I'd like us to build a machine that puts taped radial parts (capacitors, LEDs, transistors) into through-hole boards, then cuts and bends their leads underneath. The buyers are small electronics factories that order from our catalogue and still do this by hand. It needs ten tape feeders and should place 1,500 parts an hour while it fills a board. Plan on 100 machines a year. It's a middle-priced product: cost counts, but so does not having machines sent back.

Boards run from 60 x 60 to 350 x 250 mm, up to 1 kg, with 1.0 mm holes. Parts are up to 12 mm across and 6 to 18 mm tall, with two or three leads up to 0.6 mm thick, 2.5 or 5 mm apart, and may face any of four ways. Tape follows IEC 60286-2: 18 mm wide, 12.7 mm pitch. It comes in cartons of 48 x 326 mm, up to 423 mm tall, and people want to get the next job's cartons ready away from the machine. Boards arrive and leave at 920 mm, left to right for the operator, with the front edge fixed as in IPC-SMEMA-9851.

With everything fitted it gets 2.5 m along the line by 2.2 m deep, and 1,200 kg. There's 220 V single phase for 1,600 W, and air at 6 bar. Rooms are 10 to 35 °C. Someone will lean 150 N on the place where the keyboard sits, or where the tapes run in. Opening it or reaching in has to stop it, at the distances of ISO 13855.

We have machining, welding, sheet metal, assembly and electronics benches. Around us are foundries, moulders, grinders, heat treaters, platers, coaters, spring makers, extruders, press shops, board makers and the usual catalogue suppliers.

## Design

**1. What the targets mean**

- 1,500 parts an hour is 2.4 s per part.
- A 0.6 mm lead in a 1.0 mm hole has 0.2 mm on each side. Leads must be guided right down to the board.
- Cutting one steel lead takes about 85 N (0.283 mm² x 300 MPa).
- A hundred machines a year is 1,000 feeders. Tooling can pay on feeder pieces, hardly elsewhere.

**2. Move the board, not the tools**

The head above and the clinch below must share one axis. If they travelled over a fixed board, two carriages would have to agree within those 0.2 mm. I fix both and move the board on an X-Y table, 400 x 300 mm of working travel, which leaves room over the largest board.

- Each axis has two size 20 rails and a 20 mm lead ball screw with a 400 W servo: 360 N rated, 1,080 N peak.
- Acceleration is held to 20 m/s², so a 1 kg board pulls with 20 N. Two air pins press it against the fixed front rail with up to 47 N each; a board under about 150 mm long meets only one. At friction 0.15 on both edges that holds 28 N, less what their return springs take. One pin holds only 14 N, so for these short boards the controller holds X to 10 m/s², or 10 N; a 150 mm move then takes 0.25 s, still within the 0.35 s of a chain step.
- X moves about 13 kg and needs 260 N. Y moves about 45 kg and needs 900 N before the screw's own inertia, so it has little in hand.

**3. One chain serves ten feeders**

Sliding the feeder bank past the head would sweep 1,016 + 914 = 1,930 mm. With the same walls, conveyors and monitor arm beside it, the machine would grow from 2,255 to about 2,520 mm, over the limit, and the cartons would have to ride along.

Instead, fixed feeders 101.6 mm apart load 72 clips on an endless chain. It steps 50.8 mm per part. A 750 W servo and 10:1 reducer give 22 N m, or 300 N at the 73 mm sprocket radius. Accelerating 2.9 kg of chain and clips in a 0.35 s step takes only 5 N; channel friction is to be tested.

The chain runs in acetal channels. The long one is fixed at one end and slotted elsewhere. Over 1,110 mm and 15 K it outgrows its aluminium plate by about 1.5 mm; the slots allow 2 mm.

**4. One cylinder does both jobs in a feeder**

Separate cylinders for cutting and feeding would add ten cylinders. One 25 mm stroke does both. The last 13.2 mm forward push the knife through the tape and load the clip. Coming back, the knife stops at home, and in the final 8.3 mm a pawl turns the twelve-pin wheel by one tape pitch.

The cylinder gives about 236 N. Less 16 N of spring, that is 24 MPa on an 18 x 0.5 mm card section, so clean shearing is to be tested. Further on, a 32 mm bore cylinder with 386 N frees the part from its tape; three leads need 255 N.

**5. The head holds the leads until they are through**

A servo and short screw carry the part 50 mm from clip to head. Barbed combs draw the leads upright against a stop.

- **Lift and turn:** one hollow shaft is both ball screw and spline, so both motors stay on the frame. Lift has 1,300 N for roughly 5 kg. That is far more than needed, and a smaller motor is the first saving to try. Turn has 2.4 N m; 180° back in 0.15 s with 0.001 kg m² takes 0.56 N m.
- **Push:** a crank of 16 mm throw gives 79 N at mid-stroke. A sprung pad sends the leads through the board during the first 19.5 mm. Only then does a cone open the jaw, against 13.5 N sideways (32 N x 19/45).
- **Price of this jaw:** it swings out to 21 mm from the part's middle (12 + 4.2 x 95/45), so each board must be filled toward that side. It turns with the part, so a dense board may allow no such order.

**6. Cut and bend underneath**

The clinch rises 20 mm on two posts. Its cylinder pulls with 330 N against 56 N of weight. A 400 W servo through 2:1 turns it with the head.

A 25 mm bore cylinder drives a cone between two crossed cutters. I estimate 174 N at each edge after friction. With three leads, the wider cutter takes two, or 170 N, which leaves almost nothing spare: a 3% loss of air pressure uses it up, so the cylinder needs a larger bore. Air suction carries the clippings to a bin.

**7. A stiff deck within the weight**

A cast-iron bed of this area, averaging 40 mm thick, weighs 630 kg (1.74 x 1.26 x 0.04 x 7,200). The ground steel deck, 14.7 mm thick, weighs about 255 kg and sits on a welded tube base. The casting would bring the machine to nearly 1,400 kg.

A 100 x 150 x 6 mm beam spans 1,580 mm between column centres. A 30 kg head bends it by 0.013 mm, taken as simply supported; hanging 260 mm in front, it also twists the beam, which adds about 0.01 mm. A dowel and a relieved pin locate it.

**8. Line, cartons, guards and cables**

- The table works at 880 mm. A lifting conveyor at each end covers the 40 mm to the line, with about 600 N for some 11 kg. Parts 18 mm tall pass 8 mm below the transfer fingers.
- A crank moves the conveyor's rear rail; the front rail stays as datum.
- Cartons stand in a separate cart, loaded elsewhere and rolled in.
- Hood switches, door locks, a light curtain and two stop buttons remove drive torque, cut switched power and dump the air. Brakes hold the head.
- Table cables run in two drag chains of 54 mm bend radius. Those of head and feeders pass through grommets in the deck.

**9. Making it**

- Base and beam: sawn S235 tube, welded. Deck: laser cut, ground, drilled.
- Shell, doors and cart: laser-cut, bent DC01, 1.5 and 2 mm. Windows: acrylic.
- Stages and head plates: 6061, cut or milled flat and drilled.
- Feeder blocks: sand-cast iron with a rounded pocket; slots, working faces and holes are then machined.
- Feed wheels: investment-cast 42CrMo4, with filleted pins and teeth in one piece, then ground and reamed.
- Tape gates: moulded ABS, with the curved wall tapered from 3 to 2.2 mm for release.
- Knives, cutters and jaw: O1, milled, hardened and ground.
- Bought: servos, guides, screws, bearings, cylinders, chain, clips, camera, drives and safety devices. Nine small circuit boards are our own.

**10. Assembly and service**

1. Weld the base and fit its feet. Hang the Y screw and clinch under the deck, then lower it on.
2. Slide in the three electrical pans; close the ends.
3. Fit table, conveyors, feeder shelf and feeders.
4. Lower the chain unit, then the beam. Add the bench-built head and align it with its set screws.
5. Lower the shell. Add console, doors, cart and tapes.

Doors lift out. Two screws release a feeder once its air and wires are off. The three motors with timing belts shift 2 mm each way to tension them.

**11. Check against the brief**

- **Ten feeders, tape, cartons:** met, with twelve pins at 12.7 mm and cart bays of about 100 x 336 mm, open above.
- **1,500 an hour:** to be tested. The planned cycle is 1.95 s, or 1,846 an hour, for table moves up to 300 mm. Full Y acceleration is unproven.
- **Boards:** size met, from 50 x 50 to 400 x 300 mm. Above 328 mm long the stop is moved, and camera marks must lie behind the first 72 mm. The anvil and the opening jaw also keep part centres 11.5 to 24 mm from the two board edges that ride on the belts, depending on angle. Buyers must be asked whether their boards allow this and the filling order. Holding 1 kg is to be tested.
- **Parts:** size met (the jaw stands 7.2 mm from the axis, the pad takes 5 to 20 mm) and four directions met (the head turns ±180°). Hitting 1.0 mm holes is to be tested, and so is cutting three 0.6 mm leads once the clinch has its larger cylinder.
- **Line height, direction and fixed edge:** met (920 mm, infeed at the operator's left, front rail as datum).
- **Floor:** met as drawn, about 2,255 x 1,970 mm of 2,500 x 2,200 with monitor, tray and cart; guard and tunnels must fit in the rest.
- **1,200 kg:** 1,005 kg estimated; to be weighed.
- **220 V, 1,600 W, 6 bar:** voltage met; cylinders are reckoned at the full 6 bar, so pressure losses and average power are to be tested.
- **10 to 35 °C:** chain guide met up to about 40 °C inside (20 °C + 2 mm / 0.097 mm per K); the heat under the hoods and cabinet cooling are to be tested.
- **150 N on the keyboard tray:** arms 5 mm thick would see about 206 MPa, against 235 MPa yield. Both are 8 mm thick; with the load at the tray's outer corner one carries 302 N and sees 130 MPa (302 N x 47 mm / 109 mm³). That arm's two M5 screws take 3.5 kN across (302 N x 185 mm / 16 mm), more than friction holds, so they must stand further apart, in a deeper arm. The bracket joint is to be tested.
- **150 N on a tape guide:** 28 MPa in the acetal at the rear screw (49.5 N m / 1,750 mm³), against about 65 MPa yield, but not yet shown for the sharp inner corner beside it, which needs a radius. The nearer feeder screw pulls 5.3 kN; an M6 of class 8.8 is proved to 11.6 kN.
- **Stops when opened:** met by the circuit. **Stops when reached into:** missed at the knives. The curtain's beams must be blanked where feeders, tapes and parts shade them, up to about 958 mm with the tallest parts, and the knives end at 938.5 mm, so a hand can pass between two tapes unseen. Nothing watches the gap under the feeder shelf or the two conveyor openings, which need tunnels. **ISO 13855 distance:** missed at the feeder bay. The curtain is 46 mm from the knife edge, below even the 100 mm minimum. At the hoods, which have switches but no locks, it is to be tested; if a hand is faster, they need locks. In the curtain's place we must fit a guard over the feeders and the gap under their shelf, switched like the hoods, locked until the machine stands still, and open only where tapes enter; the size of those openings, their distance from the knives, and the length and height of the tunnels are to be worked out. The model below has neither this guard nor the tunnels, and no machine may be released without them.
- **Few returns:** not shown; the life of jaw, combs, cutters and moving cables at 1,500 parts an hour is to be tested.
- **Middle price:** not costed.

design.py (build123d, millimetres) builds the pieces and their assembly, and ends with product, the parts list, where each made piece names the folder of its shop programs. Its other words: bodies: what moves as one, the first standing still; joins: how the copies of a body hold; cables: drawn only; order: each copy with the way it comes from, and how far; show: about six seconds of the product at work; yearly: how many are made in a year; spec: the ratings, loads, sizes and flows of such a product; tools: tool points with their payload. Part 1 of 7:

FILE: design.py
"""Radial-lead component insertion machine with ten tape feeders.

The feeders face -y, the operator stands at +y, and boards flow along x.
Each unit (table, track, head, clinch, feeder, cart) has an origin of its own, which its pieces share.
"""
import functools
import math
from collections import defaultdict
from contextlib import contextmanager
from typing import NamedTuple

from build123d import *


X, Y, Z = Vector(1, 0, 0), Vector(0, 1, 0), Vector(0, 0, 1)
CUT = Mode.SUBTRACT


class Screws(NamedTuple):
    """A pattern of screws: thread, length, clamped thickness, and each head's seat with the way its shank points."""
    d: float
    length: float
    grip: float
    seats: tuple
    head: str

    def at(self, *places):
        return self._replace(seats=tuple((moved(p, seat), turned(p, way)) for p in places for seat, way in self.seats))

    def only(self, *numbers):
        return self._replace(seats=tuple(self.seats[k] for k in numbers))


def screws(d, length, grip, way, spots, head="Cap"):
    return Screws(d, length, grip, tuple((Vector(spot), Vector(way)) for spot in spots), head)


def moved(place, point):
    return (place * Pos(Vector(point))).position


def turned(place, way):
    return moved(place, way) - place.position


def facing(origin, z_dir, x_dir=None):
    return Plane(origin=origin, z_dir=z_dir, x_dir=x_dir).location


def grid(*axes):
    xs, ys, zs = (a if isinstance(a, (tuple, list)) else (a,) for a in axes)
    return [(x, y, z) for x in xs for y in ys for z in zs]


def polar(r, degrees):
    return r * math.cos(math.radians(degrees)), r * math.sin(math.radians(degrees))


def circle_of(count, d, z, first=0):
    return [(*polar(d / 2, first + 360 * k / count), z) for k in range(count)]


def both(half, middle=0):
    return middle - half, middle + half


def row(count, pitch, middle=0):
    return [middle + (k - (count - 1) / 2) * pitch for k in range(count)]


def mid(span):
    return (span[0] + span[1]) / 2


def grown(span, by):
    return span[0] - by, span[1] + by


# ---- Materials and finishes
DC01, S235, C45, O1, FREE = "steel DC01", "mild steel S235", "steel C45", "tool steel O1", "free-cutting steel 11SMnPb30"
AL, INOX, SHAFTING, ACETAL = "aluminium 6061-T6", "stainless steel 304", "hardened shaft steel", "acetal (POM)"
CREAM, BLACK, OXIDE, SILVER, BRIGHT, ZINC = "#e6e2d3 paint", "#141416 paint", "blackened steel", "aluminium", "steel", "zinc steel"
DARK, GREY, WHITE, TINT = "black plastic", "grey plastic", "white plastic", "#0d1030 plastic"

# ---- Standard parts
PITCH = {2: 0.4, 2.5: 0.45, 3: 0.5, 4: 0.7, 5: 0.8, 6: 1, 8: 1.25, 10: 1.5, 12: 1.75, 16: 2, 20: 2.5}
CLEARANCE = {2: 2.2, 2.5: 2.9, 3: 3.4, 4: 4.5, 5: 5.5, 6: 6.6, 8: 9, 10: 11}
HEADS = {  # diameter or width across flats, height
    "Cap": ("ISO4762", {2.5: (4.5, 2.5), 3: (5.5, 3), 4: (7, 4), 5: (8.5, 5), 6: (10, 6), 8: (13, 8), 10: (16, 10)}),
    "Button": ("ISO7380", {2.5: (4.7, 1.4), 3: (5.7, 1.65), 4: (7.6, 2.2), 5: (9.5, 2.75), 6: (10.5, 3.3)}),
    "Washer": ("button screw with large captive washer, ISO 10644", {6: (18, 4.9)}),
    "Countersunk": ("ISO10642", {3: (6.72, 1.86)}),
    "Pan": ("ISO7045", {2: (4, 1.6)}),
    "Hex": ("ISO4017", {10: (16, 6.4)}),
    "Set": ("ISO4026", {}),
}
NUTS = {10: (16, 8.4), 20: (30, 18)}  # ISO 4032: across flats, height
BEARINGS = {625: (5, 8.5, 16, 5), 6003: (17, 22.8, 35, 10), 6005: (25, 32, 47, 12)}  # bore, inner ring, outside, width
PRESS_NUTS = {4: (5.4, 7.9, 2), 6: (8.7, 11, 4)}  # self-clinching: shank, body, height
LEAD_IN, PLAY, TIGHT = 0.5, 0.05, 0.016

# ---- Body
HALF_L, HALF_D, ROOF = 875, 635, 1510
SHEET, GAP = 2, 2
DECK, DECK_T = 685, 14.7  # 15 plate, ground on top
PORT_YS, PORT_TOP = (0, 438), 1013  # conveyor openings
AXIS_Y = 120  # insertion axis
WORK = Pos(0, AXIS_Y, 0)

# ---- Welded base of 80 x 40 and 40 x 40 tube
TUBE, WIDE, WALL, BASE_H = 40, 80, 4, 570
BASE_X, BASE_TOP = HALF_L - SHEET, DECK - DECK_T
BASE_LOW = BASE_TOP - BASE_H
BASE_MID = BASE_LOW + BASE_H / 2
INNER_X, INNER_Y = BASE_X - TUBE, HALF_D - WIDE
POST_X, POST_Y = BASE_X - TUBE / 2, HALF_D - WIDE / 2
MULLION_X, STRUT_YS = 332, (139, -358)
CROSS_X = 430
PANEL_ROWS = row(4, 158)
FOOT_X, FOOT_Y, FOOT_PAD = POST_X, POST_Y, (44, 80, 20)
FEET = [(x, y) for x in (-FOOT_X, 0, FOOT_X) for y in (-FOOT_Y, 0, FOOT_Y) if x or y]
DECK_PAD = (50, 12)
DECK_SCREWS = screws(10, 30, DECK_T, -Z, grid((-680, -100, 680), both(INNER_Y - DECK_PAD[0] / 2), DECK))

# ---- End panels and doors
PANEL_SCREWS = {s: screws(4, 8, SHEET, X * -s, grid(s * HALF_L, (POST_Y, *STRUT_YS, -POST_Y), [BASE_MID + z for z in PANEL_ROWS]), "Button") for s in (-1, 1)}
FAN_AT = {s: facing((s * HALF_L, -465, z), X * s, Y) for s, z in ((-1, 503), (1, 440))}
FAN, FAN_HOLES, FAN_DEPTH, FAN_BORE = 120, 105, 38, 114
FAN_SCREWS = screws(4, 12, SHEET + 1.6, -Z, grid(both(FAN_HOLES / 2), both(FAN_HOLES / 2), 1.6), "Button")
ISOLATOR, CORD_GLAND, EARTH_RIGHT = (528, 526, 22), (415, 168, 20), (403, 248, 8)  # y, z, thread
LIFT_PORTS, LINE_SOCKET, EARTH_LEFT, AIR_INLET = [(300, 572, 12), (300, 473, 12)], (457, 462, 22), (365, 248, 8), (368, 168, 16)
DOOR_T, DOOR_DEPTH, DOOR_H = 1.5, 20, BASE_H - 2 * TUBE - 2 * GAP
SIDE_DOOR_W, MID_DOOR_W = INNER_X - MULLION_X - TUBE / 2 - 2 * GAP, 2 * MULLION_X - TUBE - 2 * GAP
SIDE_DOOR_X = INNER_X - GAP - SIDE_DOOR_W / 2
PULL, PULL_INSET, PULL_UP, PULL_CAP = (115, 42), 88, 150, 9
CATCH = (44, 24, 24)
CATCH_SCREWS = screws(4, 30, CATCH[2], -Z, grid(both(15), 0, CATCH[2]))
CATCHES = grid((-SIDE_DOOR_X, 0, SIDE_DOOR_X), WIDE / 2 - DOOR_T - CATCH[1] / 2, -TUBE / 2)
DOOR_PIN_X, DOOR_PIN_IN, DOOR_PIN_DEEP, DOOR_TILT = 180, 11, 8, 5  # a door is tilted out at the top, then lifted off its two pins' holes in the sill

# ---- Drive parts
class Servo(NamedTuple):
    sold_as: str
    flange: float
    pilot: float
    circle: float
    screw: int
    shaft: float
    reach: float
    length: float
    grams: int


SERVOS = {
    "Servo 400": Servo("AC servo motor 220 V 400 W, 1.27 Nm, 3000 rpm, absolute encoder", 60, 50, 70, 5, 14, 30, 110, 1200),
    "Braked servo 400": Servo("AC servo motor 220 V 400 W, 1.27 Nm, 3000 rpm, absolute encoder, 24 V brake", 60, 50, 70, 5, 14, 30, 146, 1700),
    "Servo 750": Servo("AC servo motor 220 V 750 W, 2.39 Nm, 3000 rpm, absolute encoder", 80, 70, 90, 6, 19, 35, 125, 2300),
    "Braked servo 1500": Servo("AC servo motor 220 V 1500 W, 4.77 Nm, 3000 rpm, absolute encoder, 24 V brake", 100, 95, 115, 8, 19, 55, 183, 5600),
}
SERVO_FLANGE, SHAFT_FLAT, GROUND_FLAT = 8, 1, 0.5
BELT_TAKE_UP, NUT_PLATES = 2, {5: 4, 8: 6}  # a belted motor shifts so far each way; its nut plate's thickness, by screw
SERVO_SCREWS = {name: screws(m.screw, 16 if m.screw == 5 else 20, SERVO_FLANGE, Z, circle_of(4, m.circle, -SERVO_FLANGE, 45)) for name, m in SERVOS.items()}
RAIL, GUIDE_BLOCK, BUFFER = (20, 17.5), (78, 44, 30), 20  # size 20 profile guide
RAIL_HOLES = {826: row(7, 120), 706: row(6, 120), 140: row(2, 60)}
OVERRUN = 3  # from the last working position to the buffer
BUFFER_ASIDE = 13  # a buffer stands before each leg of a block
SCREW_H, NUT_D, NUT_HALF = 39, 39, 25  # 20 x 20 ball screw on BK17 and BF17 units; z along it, y away from its seat
NUT_ROOM = NUT_HALF + OVERRUN + 8  # a buffer can give 8 before the nut's housing meets the thrust unit
THRUST_L, TAIL_L, STAND_ZS = 35, 23, (-102, -90)
THRUST_SCREWS = screws(8, 65, 55, -Y, grid(both(34), 55 - SCREW_H, both(9.5, -THRUST_L / 2)))  # BK17: 68 x 19
TAIL_SCREWS = screws(8, 65, 55, -Y, grid(both(34), 55 - SCREW_H, TAIL_L / 2))
STAND_SCREWS = screws(6, 80, SCREW_H + 31, -Y, grid(both(36), 31, mid(STAND_ZS)))
NUT_SCREWS = screws(5, 20, 10, -Z, [(*polar(25, a), NUT_HALF + 10) for a in (30, 150, 210, 330)])
TOOTH, PULLEY_W, BELT_W, BELT_T = 5, 18, 15, 1.8  # HTD 5M
BUSHING_SCREWS = screws(5, 16, 8, -Z, grid(both(21.5), 0, 8))  # LMF20L


def rail_screws(length):
    return screws(5, 20, 9, -Z, grid(RAIL_HOLES[length], 0, 9))


def buffer_studs(length):
    return screws(6, 10, 0, -Z, grid(both((length + BUFFER) / 2), both(BUFFER_ASIDE), 0))


def block_screws(grip, length):
    return screws(5, length, grip, -Z, grid(both(18), both(16), GUIDE_BLOCK[2] + grip))


class ScrewDrive(NamedTuple):
    at: Location
    nut: float  # from the thrust unit to the middle of the nut housing
    end: float  # to the end of the thread
    tail: bool

    @property
    def seats(self):
        return [s.at(self.at) for s in [THRUST_SCREWS, STAND_SCREWS] + [TAIL_SCREWS.at(Pos(0, 0, self.end))] * self.tail]

# ---- X-Y table, about the insertion axis
BOARD_Z, BOARD_T, X_TRAVEL, Y_TRAVEL = 880, 1.6, 200, 150
Y_STAGE = (DECK + GUIDE_BLOCK[2], DECK + GUIDE_BLOCK[2] + 20)
X_STAGE = (Y_STAGE[1] + GUIDE_BLOCK[2], Y_STAGE[1] + GUIDE_BLOCK[2] + 15)
Y_RAILS, X_RAILS = [Pos(x, 0, DECK) * Rot(0, 0, 90) for x in both(380)], [Pos(0, y, Y_STAGE[1]) for y in both(235)]
Y_RAIL, X_RAIL, STAGE_Y = 706, 826, 258
X_END, Y_END, TABLE_Y = X_TRAVEL + OVERRUN, Y_TRAVEL + OVERRUN, -70
TABLE_AT, Y_RANGE = WORK * Pos(0, TABLE_Y, 0), both(Y_END, -TABLE_Y)
Y_BLOCKS, X_BLOCKS = both((Y_RAIL - GUIDE_BLOCK[0]) / 2 - Y_END), both((X_RAIL - GUIDE_BLOCK[0]) / 2 - X_END)
Y_BLOCK_SCREWS = block_screws(20, 25).at(*[rail * Pos(x, 0, 0) for rail in Y_RAILS for x in Y_BLOCKS])
X_BLOCK_SCREWS = block_screws(15, 20).at(*[rail * Pos(x, 0, 0) for rail in X_RAILS for x in X_BLOCKS])
Y_SCREW_X, X_SCREW_Y = -150, 302
Y_DRIVE = ScrewDrive(facing((Y_SCREW_X, -Y_TRAVEL - NUT_ROOM, BASE_TOP - SCREW_H), Y, X), Y_TRAVEL + NUT_ROOM, 390, True)
X_DRIVE = ScrewDrive(facing((-X_TRAVEL - NUT_ROOM, X_SCREW_Y, Y_STAGE[1] + SCREW_H), X, Y), X_TRAVEL + NUT_ROOM, 490, True)
Y_NUT_SCREWS = screws(6, 30, 20, -Z, grid(both(20, Y_SCREW_X), both(14), Y_STAGE[1]))
X_NUT_SCREWS = screws(6, 30, 19, -Z, grid(both(14), STAGE_Y - 14, X_STAGE[1] + 19))
Y_SWITCH, X_SWITCH = Pos(335, -320, DECK) * Rot(0, 0, -90), Pos(385, -190, Y_STAGE[1]) * Rot(0, 0, 180) * Pos(35, 0, 0)
# Its cables roll in two drag chains. An anchor's bore lies along its y, and the chain leaves toward -y.
DRAG_D, DRAG_R, DRAG_X, DRAG_Y, ANCHOR, MAST_T = 18, 54, -421, -284, (36, 30, 24), 3
ANCHOR_SCREWS = screws(4, 30, ANCHOR[2], -Z, grid(both(13.5), 0, ANCHOR[2]))
STAGE_ANCHOR, DECK_ANCHOR = facing((DRAG_X, -180, Y_STAGE[0]), -Z, -X), Pos(DRAG_X - 2 * DRAG_R, -180, DECK)
TRAY_ANCHOR, MAST_ANCHOR = (Pos(0, DRAG_Y, Y_STAGE[1] + up) * Rot(0, 0, 90) for up in (0, 2 * DRAG_R))
CHAIN_TRAY_SCREWS = screws(4, 12, MAST_T, Y, grid(row(3, 125, 115), -STAGE_Y - MAST_T, Y_STAGE[0] + 6), "Button")
MAST_SCREWS = screws(5, 16, MAST_T, -Z, grid(both(14), 26 - STAGE_Y, X_STAGE[1] + MAST_T))

# ---- Board tracks. The origin lies in the middle of the track, level with the board's top face.
TRACK_HALF, TRACK_FLOOR, CHEEK_Y, CHEEK_T, CHEEK_TOP = 260, -100, 199, 10, -32
BOARD_W, RAIL_T, RAIL_TOP, RAIL_LOW = 160, 10, 8, -86
CROSS_ROD_X, LEAD_X, DATUM_X, ROD_Z = 240, 213, 183, -62  # the crank's handle passes 33 from the end wall
CHEEK_SCREW_XS = row(3, 225)
CROSS_ROD_SCREWS = screws(6, 20, CHEEK_T, -Y, grid(both(CROSS_ROD_X), CHEEK_Y + CHEEK_T, ROD_Z), "Button")
BELT_WHEEL, FLAT_BELT = 16, 1
WHEEL_Z, DRIVE_X, IDLER_X = -BOARD_T - FLAT_BELT - BELT_WHEEL / 2, -243, 246
STEPPER_SCREWS = screws(3, 14, RAIL_T, -Z, grid(15.5, both(15.5), 0), "Button")  # NEMA 17; z points away from the rail's inner face, x down
BED_XS = both(150)
CAMERA_X, STOP_PIN_R = 72, 2.1
BOARD_EDGE = CAMERA_X - X_TRAVEL  # a board that stops here comes under both head and camera from end to end
PIN_CYLINDERS, PIN_STROKE, PIN_Z = {"board stop": BOARD_EDGE - STOP_PIN_R, "short board clamp": BOARD_EDGE + 25, "long board clamp": 20}, 5, 0.6  # boards flow toward -x
PIN_HOLES = [-X_TRAVEL - STOP_PIN_R, *PIN_CYLINDERS.values()]  # for boards over 328 long, the stop is screwed into the first
LEDGE_X, LEDGE_SCREWS = DRIVE_X - 15.5, screws(3, 12, 5, -Z, grid((-3.5, 6), 0, 5), "Button")
COLLAR_L = 11
BOARD_WIDTHS = (50, 300)
TABLE_WIDTHS, WIDTH_TRAVEL = tuple(w - BOARD_W for w in BOARD_WIDTHS), (2 * BUFFER - BOARD_W, (BOARD_WIDTHS[1] - BOARD_W) / 2)
BUSHING_OUT = CHEEK_Y - BOARD_WIDTHS[1] / 2
BUSHING_IN = 57 - BUSHING_OUT
RAIL_BUFFER = (mid((DATUM_X, LEAD_X)), -32)
LIP_ZS, LIP_T, LIP_XS = (1, RAIL_TOP), 3, row(3, 150)  # a board of 2.4 passes under it
BOARD_L, BOARD_PLAY, INSERTED = 200, 0.5, grid((-90, -65, 65, 90), (-50, 50), 0)
BOARD_X, BOARD_OUT = BOARD_EDGE + BOARD_L / 2, BOARD_EDGE + BOARD_L + TRACK_HALF + 6  # its middle when it lies at the stop, and its way from there off the table

# ---- Lifting conveyors
LINE_Z, LINE_Y, CONVEYOR_OUT = 920, mid(PORT_YS), 993
CONVEYOR_AT = {s: Pos(s * (CONVEYOR_OUT - TRACK_HALF), LINE_Y, LINE_Z) * Rot(0, 0, 90 - 90 * s) for s in (-1, 1)}
LIFT_STROKE, LIFT_BASE, LIFT_DECK = LINE_Z - BOARD_Z, TRACK_FLOOR - 12, DECK - LINE_Z
UNLOADING = {"table x": -X_TRAVEL, "table y": LINE_Y - AXIS_Y, "outfeed lift": -LIFT_STROKE}  # a board can leave the table only so
LIFT_CYLINDER_X, LIFT_RODS, LIFT_ROD_L, LIFT_STOPS = 200, grid(222, both(138), 0), 286, [(222, -186), (165, 84)]
LIFT_ROD_SCREWS = screws(8, 25, 12, -Z, [(x, y, TRACK_FLOOR) for x, y, _ in LIFT_RODS + [(LIFT_CYLINDER_X, 0, 0)]])
LIFT_CYLINDER_SCREWS = screws(6, 25, DECK_T, -Z, grid(both(19, LIFT_CYLINDER_X), both(19), LIFT_DECK))
LIFT_STOP_SCREWS = screws(10, 90, LIFT_BASE - LIFT_STROKE - 6.4 - LIFT_DECK, -Z, [(x, y, LIFT_BASE - LIFT_STROKE - 6.4) for x, y in LIFT_STOPS], "Hex")
LIFT_BUSHINGS = [Pos(x, y, LIFT_DECK) * Rot(0, 0, 90) for x, y, _ in LIFT_RODS]
LIFT_SPRING = (26, 2, LIFT_BASE - LIFT_DECK - 8)  # outside, wire, fitted length
BOARD_SENSOR_SCREWS = screws(3, 10, 2, -Z, grid((205, 217), RAIL_T / 2, RAIL_TOP + 2), "Button")

# ---- Clinch, about the insertion axis and drawn lowered
CLINCH_STROKE, CUT_STROKE, TURN_APART = 20, 5, 108.3
CLINCH_PLATE, CARTRIDGE_TOP, CARTRIDGE_D, CUP_D = (565, 575), 705, 64, 96
CLINCH_BEARINGS, CLINCH_PULLEY_Z = (651, CARTRIDGE_TOP - 12), 543.5
CLINCH_POSTS, CLINCH_POST_L, CLINCH_LIFT_X = both(95), 170, -74
CLINCH_POST_SCREWS = screws(8, 35, DECK_T, -Z, grid(0, CLINCH_POSTS, DECK))
CLINCH_LIFT_SCREWS = screws(4, 70, 60, Z, grid(both(17, CLINCH_LIFT_X), both(17), BASE_TOP - 60))
CLINCH_ROD_SCREW = screws(6, 20, 10, Z, [(CLINCH_LIFT_X, 0, CLINCH_PLATE[0])])
CLINCH_MOTOR = facing((TURN_APART, 0, CLINCH_PLATE[1]), -Z, -X)
CARTRIDGE_SCREWS = screws(5, 16, 4.5, Z, circle_of(3, 52, CLINCH_PLATE[1] - 4.5))
CUP_FLOOR, SLINGER_D, DRAIN = CARTRIDGE_TOP + 9, 68, (0, -39.5, CARTRIDGE_TOP)
CUP_SCREWS = screws(4, 12, 4.5, -Z, circle_of(3, 55.5, CUP_FLOOR - 4.5, 90))
STIRRUP_Z, STIRRUP_T = 531, 4
STIRRUP_SCREWS = screws(5, 16, STIRRUP_T, Z, grid(0, both(64), CLINCH_PLATE[0] - STIRRUP_T))
CUT_SCREWS = screws(4, 40, 35, Z, [(d, d, STIRRUP_Z - 35) for d in both(14)])
CLINCH_HEAD, CUTTER_T, CUTTER_PIN, CUTTER_SPRING_Z = (785, 853.5), 6, (6.9, 819), 832
ANVIL_TOP, ANVIL_LIP, CAM_Z = BOARD_Z - 2 - CLINCH_STROKE, 1, 836  # leads are left 1.5 long, bent by 25 degrees
DRIVER_CONE = [(3, CAM_Z - 4.8), (2, CAM_Z - 0.2), (2, CAM_Z + 1)]
CUTTER_SPRING = (3, 0.3, 6)
CLINCH_SET_SCREW = screws(5, 8, 0, Y, [(0, GROUND_FLAT - 16, CLINCH_HEAD[0] + 9)], "Set")
SPINDLE_FLATS = [((-r, GROUND_FLAT - r), both(5), both(4, z)) for r, z in ((10, CLINCH_PULLEY_Z + PULLEY_W / 2), (8, CLINCH_HEAD[0] + 9))]
CUTTER_SET_SCREWS = [screws(4, 4, 0, X * -s, [(s * 16, 0, CUTTER_SPRING_Z)], "Set") for s in (-1, 1)]
CLINCH_COVER_SCREWS = screws(2.5, 8, 3, -Y, grid(both(13.5), 6, 822))
ANVIL_SCREWS = screws(3, 12, 3, -Z, grid(both(6.3), -9.9, CLINCH_HEAD[1] + 3), "Countersunk")

# ---- Beam
BEAM_YS, BEAM_ZS, BEAM_WALL, COLUMN_X, COLUMN, PLATE = (-190, -90), (1080, 1230), 6, 790, 100, 12
COLUMN_SCREWS = screws(10, 25, PLATE, -Z, grid([x + d for x in both(COLUMN_X) for d in both(45)], both(72, mid(BEAM_YS)), DECK + PLATE))
COLUMN_DOWELS = grid(both(COLUMN_X), mid(BEAM_YS) + 72, DECK)
HANGERS, GUSSET_X = [(x, -62) for x in both(132)], 82

# ---- Head, about the insertion axis
HEAD_YS, HEAD_ZS, HEAD_HALF, PAD_TOP = (-85, -70), (1085, 1465), 95, 1340
HEAD_LOCK_SCREWS = screws(8, 25, 15, -Y, grid(both(58), HEAD_YS[1], (1150, 1210)))
HEAD_SET_SCREWS = screws(6, 12, 0, -Y, grid(both(44), HEAD_YS[0] + 12, 1165) + grid(both(84), HEAD_YS[0] + 12, 1320), "Set")
TURN_SHELF, LIFT_SHELF, TURN_SEAT, LIFT_APART = (1110, 1130), (1230, 1250), 1118, 175
TURN_SHELF_SCREWS = screws(6, 20, 8, Y, grid((-58, -14, 30), HEAD_YS[1] - 8, mid(TURN_SHELF)))
LIFT_SHELF_SCREWS = screws(6, 20, 8, Y, grid((-32, 24, 80), HEAD_YS[1] - 8, mid(LIFT_SHELF)))
TURN_MOTOR, LIFT_MOTOR = facing((-TURN_APART, 0, TURN_SEAT), -Z, -X), facing((LIFT_APART, 0, LIFT_SHELF[0]), Z, -X)
QUILL_NUT_D, QUILL_NUT_SCREWS = 56, screws(4, 16, 6, -Z, circle_of(4, 64, 6, 45))
QUILL, QUILL_SHOULDER, LIFT_RANGE, LIFT_BLOCK_Z, SHORT_RAIL = (1025, 1386), 1356, (-52.5, 9.5), 1395, 140
INSERT = -50  # the lift at which the tips of the leads enter the board
LIFT_RAILS = [facing((x, HEAD_YS[1], LIFT_BLOCK_Z + mid(LIFT_RANGE)), Y, Z) for x in both(45)]
CARRIAGE_YS = (HEAD_YS[1] + GUIDE_BLOCK[2], HEAD_YS[1] + GUIDE_BLOCK[2] + 11)
CARRIAGE_SCREWS = block_screws(11, 16).at(*[rail * Pos(-mid(LIFT_RANGE), 0, 0) for rail in LIFT_RAILS])
QUILL_BLOCK_TOP = QUILL_SHOULDER + 20
QUILL_SPACER = (CARRIAGE_YS[1], CARRIAGE_YS[1] + 6)
QUILL_BLOCK_SCREWS = screws(5, 60, 24 - CARRIAGE_YS[1], -Y, grid(both(26), 24, QUILL_SHOULDER + 4))
QUILL_CAP_SCREWS = screws(4, 12, 3, -Z, grid(both(18), both(18), QUILL_BLOCK_TOP + 3))
PRESS_Z, THROW, CON_ROD, CON_ROD_Y = 1550, 16, 90, 8
PRESS_MOTOR, WRIST_Z = facing((0, CARRIAGE_YS[0], PRESS_Z), Y, -X), PRESS_Z + THROW - CON_ROD
PIN_SCREW = screws(5, 16, 6, -Y, [(0, CON_ROD_Y + 5, 0)])
PUSH_ROD, PAD_Z, PAD_T = (1012, WRIST_Z - 10), 962, 4
WRIST_SET_SCREW = screws(4, 4, 0, -X, [(8 - GROUND_FLAT, 0, PUSH_ROD[1] - 7)], "Set")
# The pad is sprung. In the first 19.5 of the stroke it sets a part 5 to 20 tall down on the upper comb, with its leads through the board;
# only then does the cone swing the jaw aside, and the spring seats the part with 1.7 to 3.3 N.
PLUNGER_TRAVEL, PLUNGER_SEAT, PLUNGER_SPRING, CONE_AT, CONE_L = 23, 999, (4.8, 0.4, 40), 19.5, 7
HOLDER, JAW_T, JAW_PIN, JAW_NOSE, JAW_SPRING_Z, JAW_STOP_Z = (1008, 1056), 10, (22, 1031), 986, 1050, 1012
CONE_R, NOSE_R = 7.9, 5  # cone and nose are both hardened
PUSHER_CONE = [(3.5, JAW_NOSE + CONE_AT - 0.6), (CONE_R, JAW_NOSE + CONE_AT + CONE_L)]
JAW_SPRING = (7, 1, 13.5)  # 32 N: it holds 6.3 N at the combs, which take a part with 2.3 N at most
JAW_SHANK, SHANK_T = (7.2, 12), 8  # a part needs a strip 8 wide free to 21 from its middle; the program fills a board toward that side
LEAD_STOP, COMB_T = (934.6, 937.6), 0.3
JAW_LOW = LEAD_STOP[1] + COMB_T
HOLDER_SET_SCREWS = screws(5, 8, 0, Y, grid(0, SHAFT_FLAT - 18, (1033, 1047)), "Set")
JAW_STOP_SCREW = screws(4, 10, 0, -Y, [(0, 24, JAW_STOP_Z)], "Set")  # sets the combs on the axis
COMB_SCREWS = screws(2, 8, JAW_LOW - LEAD_STOP[0] + COMB_T, Z, grid(both(2.05), mid(JAW_SHANK), LEAD_STOP[0] - COMB_T), "Pan")
CAMERA, CAMERA_Z = 29, 1104
CAMERA_ARM_SCREWS = screws(5, 20, 9, Y, grid(both(8, CAMERA_X), HEAD_YS[1] - 9, CAMERA_Z))
CAMERA_SCREWS = screws(3, 35, CAMERA, -Y, grid(both(10, CAMERA_X), CAMERA / 2, CAMERA_Z))
LIFT_SWITCH = facing((0, HEAD_YS[1], 1430), Y, Z)
LAMP_AT, LAMP_SCREWS = Pos(400, mid(BEAM_YS), BEAM_ZS[1]), screws(5, 16, 8, -Z, grid(both(24), 0, 8))

# ---- Carrier chain, C2040 with a clip on every outer link
LINK, TEETH, CLIPS, ROLLER, CHAIN_Z = 25.4, 18, 72, 7.9, 925
STATIONS, STATION_PITCH, LEAD_SPAN, CLIP_REACH, CLIP_Z = 10, 4 * LINK, 5, 35, CHAIN_Z + 7
CHAIN_BED, CHAIN_INSIDE, LINK_W = CHAIN_Z + 4, 7.95, 11.5  # ISO 1275; the upper inner plates ride on the sprockets
PART_H = 16
CLIP_MOUTH = 6.5  # from a seated lead to the tip of the clip's jaws
TRANSFER_BACK, TRANSFER_REACH = -6, 50
TRANSFER_RANGE = grown((TRANSFER_BACK, TRANSFER_REACH), OVERRUN)
SPROCKET_R, SPROCKET_T, FRONT_RUN, REAR_RUN = LINK / 2 / math.sin(math.pi / TEETH), 7.2, AXIS_Y - TRANSFER_REACH - CLIP_REACH, -505
FRONT_WHEELS_Y, REAR_WHEELS_Y, FRONT_WHEEL_X, REAR_WHEEL_X = FRONT_RUN - SPROCKET_R, REAR_RUN + SPROCKET_R, 230, -730


def tensioner_x():
    """Where the fourth sprocket takes up a chain of whole links."""
    depth = FRONT_WHEELS_Y - REAR_WHEELS_Y
    left = (2 * CLIPS - TEETH) * LINK - 3 * FRONT_WHEEL_X + REAR_WHEEL_X - math.hypot(REAR_WHEEL_X + FRONT_WHEEL_X, depth)
    return FRONT_WHEEL_X + (left ** 2 - depth ** 2) / (2 * left)


WHEELS = [Vector(-FRONT_WHEEL_X, FRONT_WHEELS_Y), Vector(REAR_WHEEL_X, REAR_WHEELS_Y), Vector(tensioner_x(), REAR_WHEELS_Y), Vector(FRONT_WHEEL_X, FRONT_WHEELS_Y)]


def chain_pin(number):
    """Pin 0 is the leading pin of the clip at the transfer."""
    left, start, way = FRONT_WHEEL_X + (number - 0.5) * LINK, WHEELS[-1], -X
    for k in range(len(WHEELS) + 1):
        wheel, onward = WHEELS[k % 4], (WHEELS[(k + 1) % 4] - WHEELS[k % 4]).normalized()
        if left <= (wheel - start).length:
            return start + way * left + way.cross(Z) * SPROCKET_R
        left -= (wheel - start).length
        wrap = way.get_angle(onward) * TEETH * LINK / 360
        if left <= wrap:
            return wheel + (way.cross(Z) * SPROCKET_R).rotate(Axis.Z, 360 * left / (TEETH * LINK))
        left, start, way = left - wrap, wheel, onward


PINS = [chain_pin(k) for k in range(2 * CLIPS)]
LINKS = [facing((a + b) / 2, Z, b - a) for a, b in zip(PINS, PINS[1:] + PINS[:1])]
FIRST_STATION = 25  # the clip that stands before the first feeder
FEEDERS = [Pos(LINKS[2 * FIRST_STATION].position.X + k * STATION_PITCH, REAR_RUN, 0) for k in range(STATIONS)]
LOADED_CLIPS = range(1, FIRST_STATION - 6, 2)  # the chain runs clockwise, toward the lower numbers
CHAIN_PLATE, CHAIN_POSTS, POST_D = (950, 965), [(x, -440) for x in (-560, 60, 520)], 40
HUB, HUB_D = (912, 942), 45
HUB_SCREWS = screws(4, 16, SPROCKET_T, Z, circle_of(3, 56, CHAIN_BED - SPROCKET_T, 60))
AXLE_SCREWS = screws(10, 30, 15, -Z, [(w.X, w.Y, CHAIN_PLATE[1]) for w in (WHEELS[0], WHEELS[3])] + [(*spot, CHAIN_PLATE[1]) for spot in CHAIN_POSTS])
HANGER_SCREWS = screws(10, 30, 15, Z, [(*spot, CHAIN_PLATE[0]) for spot in HANGERS])
DRIVE_WHEEL = WHEELS[1]  # the chain wraps it by 142 degrees, or 7 teeth
REDUCER_AT, REDUCER_L = facing(DRIVE_WHEEL + Z * CHAIN_PLATE[1], -Z, -X), 105
REDUCER_SCREWS = screws(6, 25, 15, -Z, circle_of(4, 74, 15, 45))
TENSION_SPRING, TENSIONER_AT = (16, 2.2, 40), Pos(WHEELS[2] + Z * CHAIN_PLATE[1])
ABUTMENT_SCREWS = screws(6, 30, 20, -Z, grid(-68, both(18), 20))
# The chain runs in the groove of a channel, and its clips ride on both walls.
CHANNEL_YS, CHANNEL_LOW, GROOVE_HALF, GROOVE_LOW = (-14, 10), 912, LINK_W / 2 + 0.15, 916.5
FLANGE_ZS, FLANGE_EDGE, FLANGE_SCREW_Y = (CHAIN_BED - 6, CHAIN_BED), 36, 24
CHANNEL_MOUTH, CHANNEL_GROWTH = (12, 2), 2  # length and depth of the lead-ins; room for heat at each slot
CHAIN_GUIDES = [(1180, Pos(-60, REAR_RUN, 0)), (120, Pos(-88, FRONT_RUN, 0) * Rot(0, 0, 180)), (120, Pos(88, FRONT_RUN, 0) * Rot(0, 0, 180))]
CHAIN_GUIDE_HOLES = {1180: row(4, 370), 120: both(25)}
EJECTOR_AT = Pos(FEEDERS[-1].position.X + 100, REAR_RUN, CHAIN_PLATE[0])
EJECTOR_SCREWS = screws(5, 20, 15, -Z, grid(both(12), 30, 15))
SENSOR_Y = REAR_RUN + 31
CHAIN_SWITCH = facing((-640, SENSOR_Y, FLANGE_ZS[1]), Z, -X)  # on the long guide, with its beam level with the clips
PART_SENSOR = facing((-595, SENSOR_Y, CHAIN_PLATE[0]), -Z, X)

# ---- Transfer, about the insertion axis
TRANSFER_Y, TRANSFER_RAIL_X, GRIP_X, GRIP_STROKE, FINGER_T = -180, 52, LEAD_SPAN / 2 - 0.3, 4, 8
TRANSFER_NUT = NUT_ROOM - TRANSFER_BACK
TRANSFER_DRIVE = ScrewDrive(facing((-55, TRANSFER_Y - TRANSFER_NUT, CHAIN_PLATE[1] + SCREW_H), Y, -X), TRANSFER_NUT, 135, False)
TRANSFER_RAIL = Pos(TRANSFER_RAIL_X, TRANSFER_Y + mid(TRANSFER_RANGE), CHAIN_PLATE[1]) * Rot(0, 0, 90)
TRANSFER_SCREWS = block_screws(15, 20).at(TRANSFER_RAIL * Pos(-mid(TRANSFER_RANGE), 0, 0))
GRIPPER = (both(FINGER_T + 6, GRIP_X + GRIP_STROKE / 2), both(19, TRANSFER_Y), (915, 931))
GRIPPER_SCREWS = screws(3, 25, 16, Z, grid(mid(GRIPPER[0]), (TRANSFER_Y - 12, TRANSFER_Y + 4), GRIPPER[2][0]))
FINGER_XS, FINGER_HOLES = (GRIP_X - FINGER_T, GRIP_X + GRIP_STROKE), grid(0, both(3.2, GRIPPER[1][1] + 7.5), 923)
FINGER_SCREWS = [screws(3, 10, 3, X, FINGER_HOLES, "Button").at(Pos(FINGER_XS[0] - 3, 0, 0)), screws(3, 10, 3, -X, FINGER_HOLES, "Button").at(Pos(FINGER_XS[1] + FINGER_T + 3, 0, 0))]
TRANSFER_SWITCH = Pos(TRANSFER_RAIL_X + 45, TRANSFER_Y - 30, CHAIN_PLATE[1]) * Rot(0, 0, 90)

# ---- Feeders. The origin lies on the chain line, at the middle of the clip that the feeder loads.
SHELF, SHELF_HALF, SHELF_YS = (865, 880), 822, (-630, -488)
SHELF_POSTS = [(x, -512) for x in (-610, -200, 250, 770)]
POST_FOOT_SCREWS = screws(10, 30, DECK_T, Z, [(*spot, BASE_TOP) for spot in SHELF_POSTS + CHAIN_POSTS])
SHELF_SCREWS = screws(10, 30, 15, -Z, [(*spot, SHELF[1]) for spot in SHELF_POSTS])
FEED_STROKE, FEED_BLOCK, DRIVER_LOW, DRIVER_HALF = 25, ((-33, 60), (-180, -30), (SHELF[1], 906)), 894, 10
FEED_WHEEL, FEED_PINS, TAPE_PITCH, TAPE_W, TAPE_T, TAPE_Z = (32, -72.5), 12, 12.7, 18, 0.5, 920  # a waiting part stands 13.25 behind those that pass
TAPE_R = FEED_PINS * TAPE_PITCH / (2 * math.pi)
# The driver pushes the knife's slide ahead of it, and a spring sends the slide back after it as far as a lug in the block.
# The knife is then home, and the driver has 11.8 to go: its pawl turns the wheel in the last 8.3 of them
KNIFE_Y, KNIFE_STROKE, KNIFE_TOP, KNIFE_SIDE, BLADE_GAP = -48.5, 13.2, 938.5, -8, 0.15
LOST_MOTION, PAWL_STROKE, WAY_PLAY = FEED_STROKE - KNIFE_STROKE, 8.3, 0.03
DRIVER_HEAD, WAY_HALF = (-170, -156), DRIVER_HALF + WAY_PLAY
SLIDE_EDGE, SLIDE_LOW, SLIDE_TOP = 5, DRIVER_LOW - 2, FEED_BLOCK[2][1] - WAY_PLAY  # the slide has a groove of its own in the floor of the slot
HOME_LUG, KNIFE_SPRING = (-96, -88), (9, 0.8, 34)  # 11 N at home, 16 N at the clip
FEED_WAY = [(-WAY_HALF, -200), (WAY_HALF, -200), (WAY_HALF, -94.5, 2), (54, -94.5, 21), (54, -50.5, 21), (17, -50.5, 2), (17, -10),
            (-WAY_HALF, -10)]  # the slot for driver and slide, and the pocket for ratchet and pawl
NIP_PIVOT, NIP_ZS, NIP_CAM, NIP_OPEN = (-13, -62), (923, 928), (-19.8, -58.3), 11  # it grips above the feed holes
NIP_SPRING, NIP_SPRING_Y = (3, 0.3, 7), -75  # 1.3 N, which is 2.1 N on the tape
TAPE_X = FEED_WHEEL[0] + TAPE_R
GUIDE_XS, GUIDE_BEND, GUIDE_R, GUIDE_LOW, TAPE_TWIST = (46, 66), -410, 90, 812, (-245, -335)
TAPE_LANDING = (34, -510, 512)  # where the tape leaves its carton
FEEDER_SCREWS = screws(6, 40, 29, -Z, grid((-21, 42), -112, FEED_BLOCK[2][1] + 3))
FEEDER_DOWEL = (0, -55)
FEEDER_SETTING = (-1.5, 5)  # each feeder is set along the chain to its clip, and 1.25 further for leads 2.5 apart
FEED_CYLINDER = facing((0, FEED_BLOCK[1][0], DRIVER_LOW + 6), Y, -X)
RAMS = {25: (40, 28, 62, 10), 32: (44, 34, 47, 12)}  # by bore: side, holes, length, rod
RAM_SCREWS = {bore: screws(4, long + 8, long, Z, grid(both(holes / 2), -holes / 2, -long)) for bore, (_, holes, long, _) in RAMS.items()}
PUSHER_SCREWS = screws(4, 40, KNIFE_TOP + 1 - SLIDE_TOP, -Z, grid(-1.5, (-61.5, -72.5), KNIFE_TOP + 1))
BLADE_SCREWS, BLADE_DOWELS = screws(3, 35, 25, -Z, grid((28, 35), -41, 931)), grid((21.5, 45), -40.3, FEED_BLOCK[2][1])
PAWL_ROOT, PAWL_TIP = (DRIVER_HALF, FEED_WHEEL[1] + 13), (16.6, FEED_WHEEL[1] - 4.6)
PAWL_SCREW = screws(3, 5, 0.3, -X, [(DRIVER_HALF + 0.3, PAWL_ROOT[1] + 5, DRIVER_LOW + 6)], "Button")
FENCE_SCREWS = screws(4, 8, 1.5, -X, grid(FEED_BLOCK[0][1] + 1.5, (-88, -128), 897), "Button")
GUIDE_TONGUE = SHELF[1] - 28
GUIDE_SCREWS = screws(6, 40, SHELF[1] - GUIDE_TONGUE, Z, grid(53, (-146, -170), GUIDE_TONGUE), "Washer")  # at 2 N m they press the acetal with 8 MPa
VALVE_SCREWS = screws(3, 35, 27, Z, grid(14, (-142, -166), SHELF[1] - 27))
GATE_T, GATE_WRAP = 3, 50
GATE_SCREWS = screws(4, 16, GATE_T, X, [(GUIDE_XS[0] - GATE_T, -478, 828), (GUIDE_XS[0] - GATE_T, -468, 868)], "Button")
WHEEL_H, WHEEL_PIN = 34, 35  # the wave washer between them is 1.6 high when free and 0.5 when flat
FEEDER_LAMP, TAPE_SENSOR = (30, -152, FEED_BLOCK[2][1] + 3), (34, -132, FEED_BLOCK[2][1] + 3)
LAMP_STUD = screws(6, 10, 3, -Z, [FEEDER_LAMP, TAPE_SENSOR])
PART_COLOURS = {"Blue": "#7fa6c8 plastic", "Green": "#1d6a48 plastic", "Red": "#a03a38 plastic", "Black": "#1c1c20 plastic", "Ochre": "#a87838 plastic"}
STATION_PARTS = ["Blue", "Blue", "Green", "Ochre", "Red", "Black", "Red", "Ochre", "Blue", "Black"]

# ---- Tape cutter, levelling disc, scrap chute and the rest of the bay
CUTTER_AT = FEEDERS[0] * Pos(-6 * LINK, 0, 0)
SHEAR_Z, DIE_LOW, SHEAR_STROKE = 929.5, 925.5, 10  # 386 N, against 231 N for two steel leads of 0.7
SCRAP_Y, SCRAP_D = -34, 25  # a piece of tape is 22 across its corners
CUTTER_CYLINDER = facing((0, -112, SHEAR_Z - 6), Y, -X)
CUTTER_SCREWS = screws(6, 65, 52.5, -Z, grid(both(22), -72, SHEAR_Z + 3))
DIE_SCREWS = screws(3, 12, 6, -Z, grid(both(22), -22, DIE_LOW + 6), "Countersunk")
DISC_AT = Pos(WHEELS[1] + Vector(*polar(SPROCKET_R + CLIP_REACH + 12, 242)))
DISC_SCREW = screws(6, 40, 27, -Z, [(0, 0, SHELF[1] + 27)])
CHUTE_YS, CHUTE_T, CHUTE_AT_WALL, CHUTE_TOP = (-565, -520), 1.5, 792, SHELF[0] - 3
CHUTE_BACK, CHUTE_FLOOR = [(-785, CHUTE_TOP), (-1016, 678, 4), (-1016, 505)], [(-965, 505), (-965, 625, 2.5), (-667, CHUTE_TOP)]
CHUTE_SCREWS = screws(5, 16, 3, Z, grid((-770, -660), -575, CHUTE_TOP))
JUNCTION = ((-690, -520), (-629, -588), (756, SHELF[0]))
JUNCTION_SCREWS = screws(4, 25, 15, -Z, grid((-650, -600), mid(JUNCTION[1]), SHELF[1]))
MANIFOLD = ((-738, 800), (-615, -585), (DECK, DECK + 30))
MANIFOLD_SCREWS = screws(5, 40, 30, -Z, grid(grown(MANIFOLD[0], -22), mid(MANIFOLD[1]) - 8, MANIFOLD[2][1]))
MANIFOLD_PORTS = [at.position.X + 62 for at in FEEDERS]
DUCT = ((-700, 800), (-572, SHELF_POSTS[0][1] - POST_D / 2), (738, 768))
DUCT_SCREW = screws(4, 10, 2, Y, [(0, -POST_D / 2 - 2, mid(DUCT[2]) - DECK)], "Button")
BARRIERS = [Pos(-770, -600, SHELF[1]), Pos(775, -600, SHELF[1]) * Rot(0, 0, 180)]
BARRIER_SCREWS = screws(4, 12, 3, -Z, grid(-20, both(8), 3))

# ---- Electrics and air in the base
PAN_XS, PAN_HOLE, PAN, PAN_T = (-SIDE_DOOR_X, 0, SIDE_DOOR_X), (190, 572), (225, 588, 28), 3  # half sizes, flange
PAN_Z = BASE_LOW + TUBE + PAN_T
PAN_SCREWS = screws(4, 8, PAN_T, -Z, grid(both(PAN_HOLE[0]), both(PAN_HOLE[1]), 0), "Button")
RACK, RACK_Y, RACK_FOOT, RACK_T = (215, 430), 330, 60, 4  # an upright plate behind a front door: half width, height
RACK_SCREWS = screws(6, 12, RACK_T, -Z, grid(both(150), RACK_Y - RACK_FOOT / 2 - 5, RACK_T), "Button")
RACK_AT = facing((0, RACK_Y, 0), Y, -X)  # on a rack, y points up and z out of its face
RISERS, RISER_D = {"beam": (-694, -222), "rear": (694, -222), "right": (-560, 100), "left": (560, 100), "front": (-770, 490)}, 56  # cable holes in the deck
EARTH_STUD = screws(4, 6, 0, -Z, [(0, 0, 0)])
LINTEL_EARTH, DECK_EARTH, RACK_EARTH = facing((-420, -10, -TUBE / 2), -Z), facing((-300, 480, BASE_TOP), -Z), Pos(0, 195, 0)
OFFCUT_BIN, OFFCUT_BIN_AT = (120, 160, 110), Pos(-100, 20, 0)


class Device(NamedTuple):
    """A bought box with a foot at each end."""
    sold_as: str
    size: tuple
    finish: str
    grams: int
    screw: int = 4

    @property
    def screws(self):
        return screws(self.screw, self.screw + 4, 3, -Z, grid(0, both(self.size[1] / 2 + 8), 3))


DEVICES = {
    "Servo drive": Device("AC servo drive 220 V 750 W, 15 A peak, EtherCAT, safe torque off", (42, 160, 140), "#2a2c30 plastic", 950),
    "Large servo drive": Device("AC servo drive 220 V 1500 W, 28 A peak, EtherCAT, safe torque off", (64, 160, 170), "#2a2c30 plastic", 1600),
    "Power supply": Device("power supply 220 V to 24 V 20 A, fused", (115, 170, 50), SILVER, 1100),
    "Stepper driver": Device("two-axis stepper driver 24 V 2 A", (34, 110, 76), DARK, 280),
    "Computer": Device("industrial computer 24 V 60 W with EtherCAT motion controller and 64 I/O lines", (330, 400, 177), "#d8d8d4 paint", 11000, 6),
    "Backup supply": Device("uninterruptible power supply 220 V 600 VA", (150, 300, 210), DARK, 8000, 6),
    "Transformer": Device("isolating transformer 220 V 2 kVA, enclosed", (200, 240, 210), "#5a6068 paint", 26000, 6),
    "Air unit": Device("air filter and regulator with 24 V dump valve and pressure switch", (120, 70, 170), "#d8d8d4 paint", 900),
    "Valve island": Device("island of eight 5/2 solenoid air valves 24 V with exhaust throttles", (170, 100, 62), SILVER, 1300),
}
ON_DRIVE_RACK = [("Servo drive", (x, 320)) for x in row(7, 48, 40)] + [("Large servo drive", (-168, 320)), ("Power supply", (148, 112))]
ON_CONTROL_RACK = [("Stepper driver", (x, 85)) for x in row(3, 44, 142)]
ON_PANS = [[], [("Computer", (0, -310)), ("Backup supply", (130, 80))], [("Transformer", (-95, -380)), ("Air unit", (110, 420)), ("Valve island", (-80, 420))]]
TANK_AT, TANK_SCREWS = Pos(105, -230, 0), screws(6, 10, 3, -Z, grid(both(82), both(120), 3))
DIN_AT, DIN_HALF = Pos(-65, 112, 0), 140  # top-hat rail EN 60715, 35 x 7.5
DIN_SCREWS = screws(4, 6, 1, -Z, grid(both(DIN_HALF - 8), 0, 1), "Button")
RAIL_DEVICES = {  # sold as, width, height, depth, finish, grams; all terminals are finger-safe, IP20
    "Breaker": ("two-pole circuit breaker 230 V D10", 36, 82, 72, WHITE, 220),
    "Contactor": ("four-pole contactor 230 V 18 A with mirror contact, coil 24 V", 45, 78, 92, "#3a3c40 plastic", 400),
    "Terminals": ("terminal strip 230 V 24 A with earth terminals", 108, 52, 46, GREY, 280),
    "Safety relay": ("two-channel safety relay 24 V, eight inputs, four outputs, manual reset", 45, 99, 114, "#d8b410 plastic", 300),
    "Brake relays": ("three relays 24 V for the motor brakes", 45, 78, 62, "#e07818 plastic", 160),
    "Fuse terminals": ("twelve fuse terminals 24 V, 2 A and 4 A, with their returns", 64, 72, 56, GREY, 190),
}
ON_DIN_RAILS = [[("Breaker", 106), ("Contactor", 62), ("Contactor", 14), ("Terminals", -68)],
                [("Safety relay", 100), ("Brake relays", 48), ("Fuse terminals", -14), ("Fuse terminals", -86)]]
PCB, PCB_HOLES, STANDOFF = (100, 64, 1.6), grid(both(45.5), both(27.5), 0), 10
PCB_AT = {"Valve board": [Pos(x, y, STANDOFF) for x, y, _ in grid((-140, 0), (380, 295), 0)], "Input board": [Pos(x, y, STANDOFF) for x, y in ((140, 380), (140, 295), (140, 210), (0, 210), (-140, 210))]}
PCB_SCREWS = screws(3, 6, PCB[2], -Z, [(x, y, PCB[2]) for x, y, _ in PCB_HOLES], "Button")

# ---- Upper shell. Profiles are (y, z, radius) of the outer face.
SHELL_LOW, KNEE, LEAN, SHOULDER_R, KNEE_R = 672, 1078, 13, 100, 150
FRONT_SEAM, REAR_SEAM = 370, -450  # on the roof


def front_y(z):
    return HALF_D - max(z - KNEE, 0) * math.tan(math.radians(LEAN))


def on_front(x, z):
    return facing((x, front_y(z), z), (0, *polar(1, LEAN if z > KNEE else 0)), -X)


def on_rear(x, z):
    return facing((x, -HALF_D, z), -Y, X)


FRONT_BENDS, REAR_BEND = [(HALF_D, KNEE, KNEE_R), (front_y(ROOF), ROOF, SHOULDER_R)], (-HALF_D, ROOF, SHOULDER_R)
BAY_X, BAY_TOP = 832, 1029
FRONT_HOOD_X, FRONT_HOOD_LOW, REAR_HOOD_X = 466, 882, 693
FRONT_WINDOW, REAR_WINDOW, WINDOW_R = (400, (944, 1377)), (628, (1092, 1337)), 22  # half width, heights
PANE, PANE_LAP, PANE_BAR = 5, 8, 12  # each pane is held between two welded bars by strips
HANDLE, FRONT_HANDLE_Z, REAR_HANDLE_Z = (160, 24), 908, 1057
FRONT_BUTTONS, FRONT_STOP = [on_front(x, 1125) for x in row(4, 72, -635)], on_front(-812, 1125)
REAR_BUTTONS, REAR_STOP = [on_rear(787, z) for z in row(3, 60, 1146)], on_rear(787, 1270)
TOWER_AT = Pos(-830, -500, ROOF)
ROOF_BOX, ROOF_BOX_TOP, BOX_FLANGE = (both(215), (-118, 318)), 1622, 22
ROOF_BOX_SCREWS = screws(4, 6, SHEET, -Z, grid(both(ROOF_BOX[0][1] + 14), both(160, mid(ROOF_BOX[1])), ROOF + SHEET), "Button")
ROOF_BAR = (50, 30, 4)
ROOF_SCREWS = screws(4, 8, SHEET, -Z, grid(row(4, 500), (FRONT_SEAM - 13, REAR_SEAM + 13), ROOF), "Button")
CLEAT, CLEAT_YS = (30, 50, 3), (540, -280, -600)
CLEAT_AT = [Pos(s * BASE_X, y, DECK) * Rot(0, 0, 90 + 90 * s) for s in (-1, 1) for y in CLEAT_YS]
CLEAT_SCREW = screws(8, 16, CLEAT[2], -Z, [(19, 0, CLEAT[2])])
LINING = 8
ACCESS_YS, ACCESS_TOP, ACCESS_T, ACCESS_LAP = (-596, -320), 1000, 3, 22
ACCESS_SCREWS = screws(4, 8, ACCESS_T, X, grid(-HALF_L - ACCESS_T, grown(ACCESS_YS, -11), row(3, 110, 835))
                       + grid(-HALF_L - ACCESS_T, both(80, mid(ACCESS_YS)), ACCESS_TOP - 11), "Button")

# ---- Hood hinges and gas springs
HINGE_UP, HINGE_X = 5, {1: 340, -1: 500}
HINGE_SCREWS = {s: screws(4, length, grip, -Z, grid(both(18), s * 15.5, 3.5), "Button") for s, length, grip in ((-1, 10, 3.5 + SHEET), (1, 8, 3.5))}
HINGE_AT = {s: [Pos(x, seam, ROOF) * Rot(0, 0, 90 - 90 * s) for x in both(HINGE_X[s])] for s, seam in ((1, FRONT_SEAM), (-1, REAR_SEAM))}
RIB_T, RIB_DEPTH, RIB_INSET = 8, 28, 8
STAY_LUG, STAY_LONG, STAY_TUBE, STAY_EYE = 75, 360, 215, 16  # 250 N each: more than an open hood needs, less than lifts a shut one
STAY_ENDS = {1: ((FRONT_SEAM + 30, ROOF - STAY_LUG), (front_y(1250) - 17, 1250)), -1: ((REAR_SEAM - 30, ROOF - STAY_LUG), (17 - HALF_D, 1210))}
BAR_EARTH = {s: facing((80 - half, seam, ROOF - SHEET - ROOF_BAR[1]), -Z) for s, half, seam in ((1, FRONT_HOOD_X, FRONT_SEAM), (-1, REAR_HOOD_X, REAR_SEAM))}
RIB_EARTH = {s: facing((RIB_T / 2, at.position.Y + s * 50, ROOF - 16), X) for s, at in BAR_EARTH.items()}
HOOD_STOP_Z = {1: FRONT_HOOD_LOW + 20, -1: BAY_TOP + 20}
SWITCH_SCREWS = screws(3, 16, 11, Z, grid((14, 32), 0, -SHEET - 17))

# ---- Monitor and keyboard tray
ARM_AT, ARM_SWING, ARM_ELBOW, ARM_HEAD = Pos(-815, 414, ROOF), 155, (158, 222), (345, 122)
ARM_SCREWS = screws(6, 20, 10 + SHEET, -Z, grid(both(38), (-5, 25), 10))
MONITOR, MONITOR_SWING = (372, 312), -28
MONITOR_AT = ARM_AT * Pos(*polar(ARM_HEAD[0], ARM_SWING), ARM_HEAD[1]) * Rot(0, 0, MONITOR_SWING)  # the screen faces its +y
VESA_Y, VESA_T, MONITOR_DROP = 28, 5, 102
HEAD_SCREWS = screws(4, 10, 5.5, Y, [(x, VESA_Y - 5.5, z) for x, z in (polar(34, a) for a in (140, 220, 300))], "Button")
VESA_SCREWS = screws(4, 12, VESA_T, Y, grid(both(50), VESA_Y, both(50, -MONITOR_DROP)), "Button")  # VESA 100
TRAY, TRAY_Z, TRAY_T, TRAY_EARS, TRAY_BRACKET_Z = ((-1012, -600), (668, 852)), 964, 3, (-810, -590), (937, 1007)
TRAY_BRACKET_SCREWS = screws(5, 10, 3 + SHEET, -Y, grid(grown(TRAY_EARS, -35), HALF_D + 3, grown(TRAY_BRACKET_Z, -14)), "Button")
TRAY_ARM_T = 8
TRAY_ARM_XS = (TRAY_EARS[0] + 3, TRAY_EARS[1] - 3 - TRAY_ARM_T)
TRAY_BACKING = ((-BASE_X, TRAY_EARS[1]), grown(TRAY_BRACKET_Z, 15))
TRAY_ARM_HOLES = grid(0, (HALF_D + 24, HALF_D + 40), TRAY_Z - 13)

# ---- Carton cart. Its origin lies on the floor under the middle of its back.
CART_AT = Pos(11, -757, 0) * Rot(0, 0, -2)
CART_T, CART_DEPTH, CART_LOW, CART_LIP, CART_TOP, CART_R = 2, 340, 80, 228, 535, 190
CART_HALF = (STATIONS + 1) * STATION_PITCH / 2
DIVIDER_T, DIVIDER_TOP = 1.5, 520
CART_BACK = 435
DIVIDER_XS = row(STATIONS, STATION_PITCH)
CASTER_AT = [Pos(x, y, 0) for x in both(CART_HALF - 42) for y in (-45, 45 - CART_DEPTH)]
CASTER_WHEEL, CASTER_TRAIL, CASTER_SWING = 50, 12, 180
CASTER_TOP = CART_LOW - 5
CASTER_SCREWS = screws(4, 6, 2, Z, grid(both(26), both(26), CASTER_TOP - 2), "Button")
CARTON, CARTON_TOP, TALL_TOP, FLAP_TOP, FINGER_HOLE = (48, 326), 400, 423, 475, (20, 238)  # heights above the tray's floor
TALL_STATIONS, HOLED_STATIONS = (3, 8, 9), (2, 5)


# ---- Features. Each piece keeps the list of its holes and threads, and its shape before they are drilled.
PIECES, MAKERS, HOLES, BLANKS, DRAWING = {}, {}, defaultdict(list), {}, []


def piece(name, **entry):
    def register(build):
        @functools.cache
        @functools.wraps(build)
        def make():
            DRAWING.append(name)
            shape = build()
            BLANKS.setdefault(DRAWING.pop(), shape)
            return shape
        make.piece, PIECES[name], MAKERS[name] = name, entry, make
        return make
    return register


def made(name, material, finish, **words):
    return piece(name, folder=name.lower().replace(" ", "_"), material=material, finish=finish, **words)


def bought(name, sold_as, finish, grams=None, **words):
    return piece(name, bought=sold_as, finish=finish, **({"grams": grams} if grams else {}), **words)


def across(axis, at):
    """The sketch plane square to an axis. Its coordinates are (y, z), (x, z) or (x, y)."""
    return Plane.YZ.offset(at) if axis == X else Plane.XZ.offset(-at) if axis == Y else Plane.XY.offset(at)


def rect(us, vs, r=0):
    return [(us[0], vs[0], r), (us[1], vs[0], r), (us[1], vs[1], r), (us[0], vs[1], r)]


def hexagon(flats):
    return [polar(flats / math.sqrt(3), 60 * k) for k in range(6)]


def mirrored(half):
    """A whole outline from its half at positive u."""
    return half + [(-u, *rest) for u, *rest in reversed(half) if u]


def outline(corners):
    """The face inside corners (u, v), or (u, v, radius) where they are rounded."""
    points, runs = [Vector(c[0], c[1]) for c in corners], []
    for k, corner in enumerate(corners):
        p = points[k]
        if len(corner) > 2 and corner[2] > 0:
            a, b = (points[k - 1] - p).normalized(), (points[(k + 1) % len(points)] - p).normalized()
            half, r = math.acos(a.dot(b)) / 2, corner[2]
            runs.append((p + a * (r / math.tan(half)), p + (a + b).normalized() * (r / math.sin(half) - r), p + b * (r / math.tan(half))))
        else:
            runs.append((p,))
    edges = []
    for before, run in zip(runs[-1:] + runs, runs):
        if (run[0] - before[-1]).length > 1e-6:
            edges.append(Edge.make_line(before[-1], run[0]))
        if len(run) == 3:
            edges.append(Edge.make_three_point_arc(*run))
    return Face(Wire(edges))


def prism(corners, span, axis=Z, mode=Mode.ADD):
    """Extrudes an outline over a span of an axis, at each active location."""
    add(Solid.extrude(across(axis, span[0]) * outline(corners), axis * (span[1] - span[0])), mode=mode)


def block(xs, ys, zs, mode=Mode.ADD):
    prism(rect(xs, ys), zs, Z, mode)


def boss(d, span, *centres, axis=Z, mode=Mode.ADD):
    plane = across(axis, min(span))
    add([Solid.make_cylinder(d / 2, abs(span[1] - span[0]), Plane(plane.from_local_coords(tuple(c[:2])), z_dir=axis)) for c in centres or [(0, 0)]], mode=mode)


def spun(corners, mode=Mode.ADD):
    """Revolves a half section (r, z) about z."""
    add(Solid.revolve(Plane.XZ * outline(corners), 360, Axis.Z), mode=mode)


def stepped(start, outside, inside=(), edge=LEAD_IN, mode=Mode.ADD):
    """A turned body from z = start: steps (diameter, up to z) outside and inside, with a lead-in at each end."""
    def side(steps, sign):
        levels = [start] + [z for _, z in steps]
        line = [(d / 2, z) for (d, _), a, b in zip(steps, levels, levels[1:]) for z in (a, b)]
        (r0, z0), (r1, z1) = line[0], line[-1]
        return [(r0 - sign * edge, z0), (r0, z0 + edge), *line[1:-1], (r1, z1 - edge), (r1 - sign * edge, z1)] if edge else line
    spun(side(outside, 1) + (side(inside, -1)[::-1] if inside else [(0, outside[-1][1]), (0, start)]), mode)


def cut_holes(kind, d, depth, seats, section, **more):
    BLANKS.setdefault(DRAWING[-1], BuildPart._get_context().part)
    HOLES[DRAWING[-1]] += [dict(kind=kind, d=d, depth=depth, at=tuple(at), way=tuple(way), **more) for at, way in seats]
    tool = Solid.revolve(Plane.XZ * outline([(0, 0), *section]), 360, Axis.Z)
    add([facing(at, way) * tool for at, way in seats], mode=CUT)
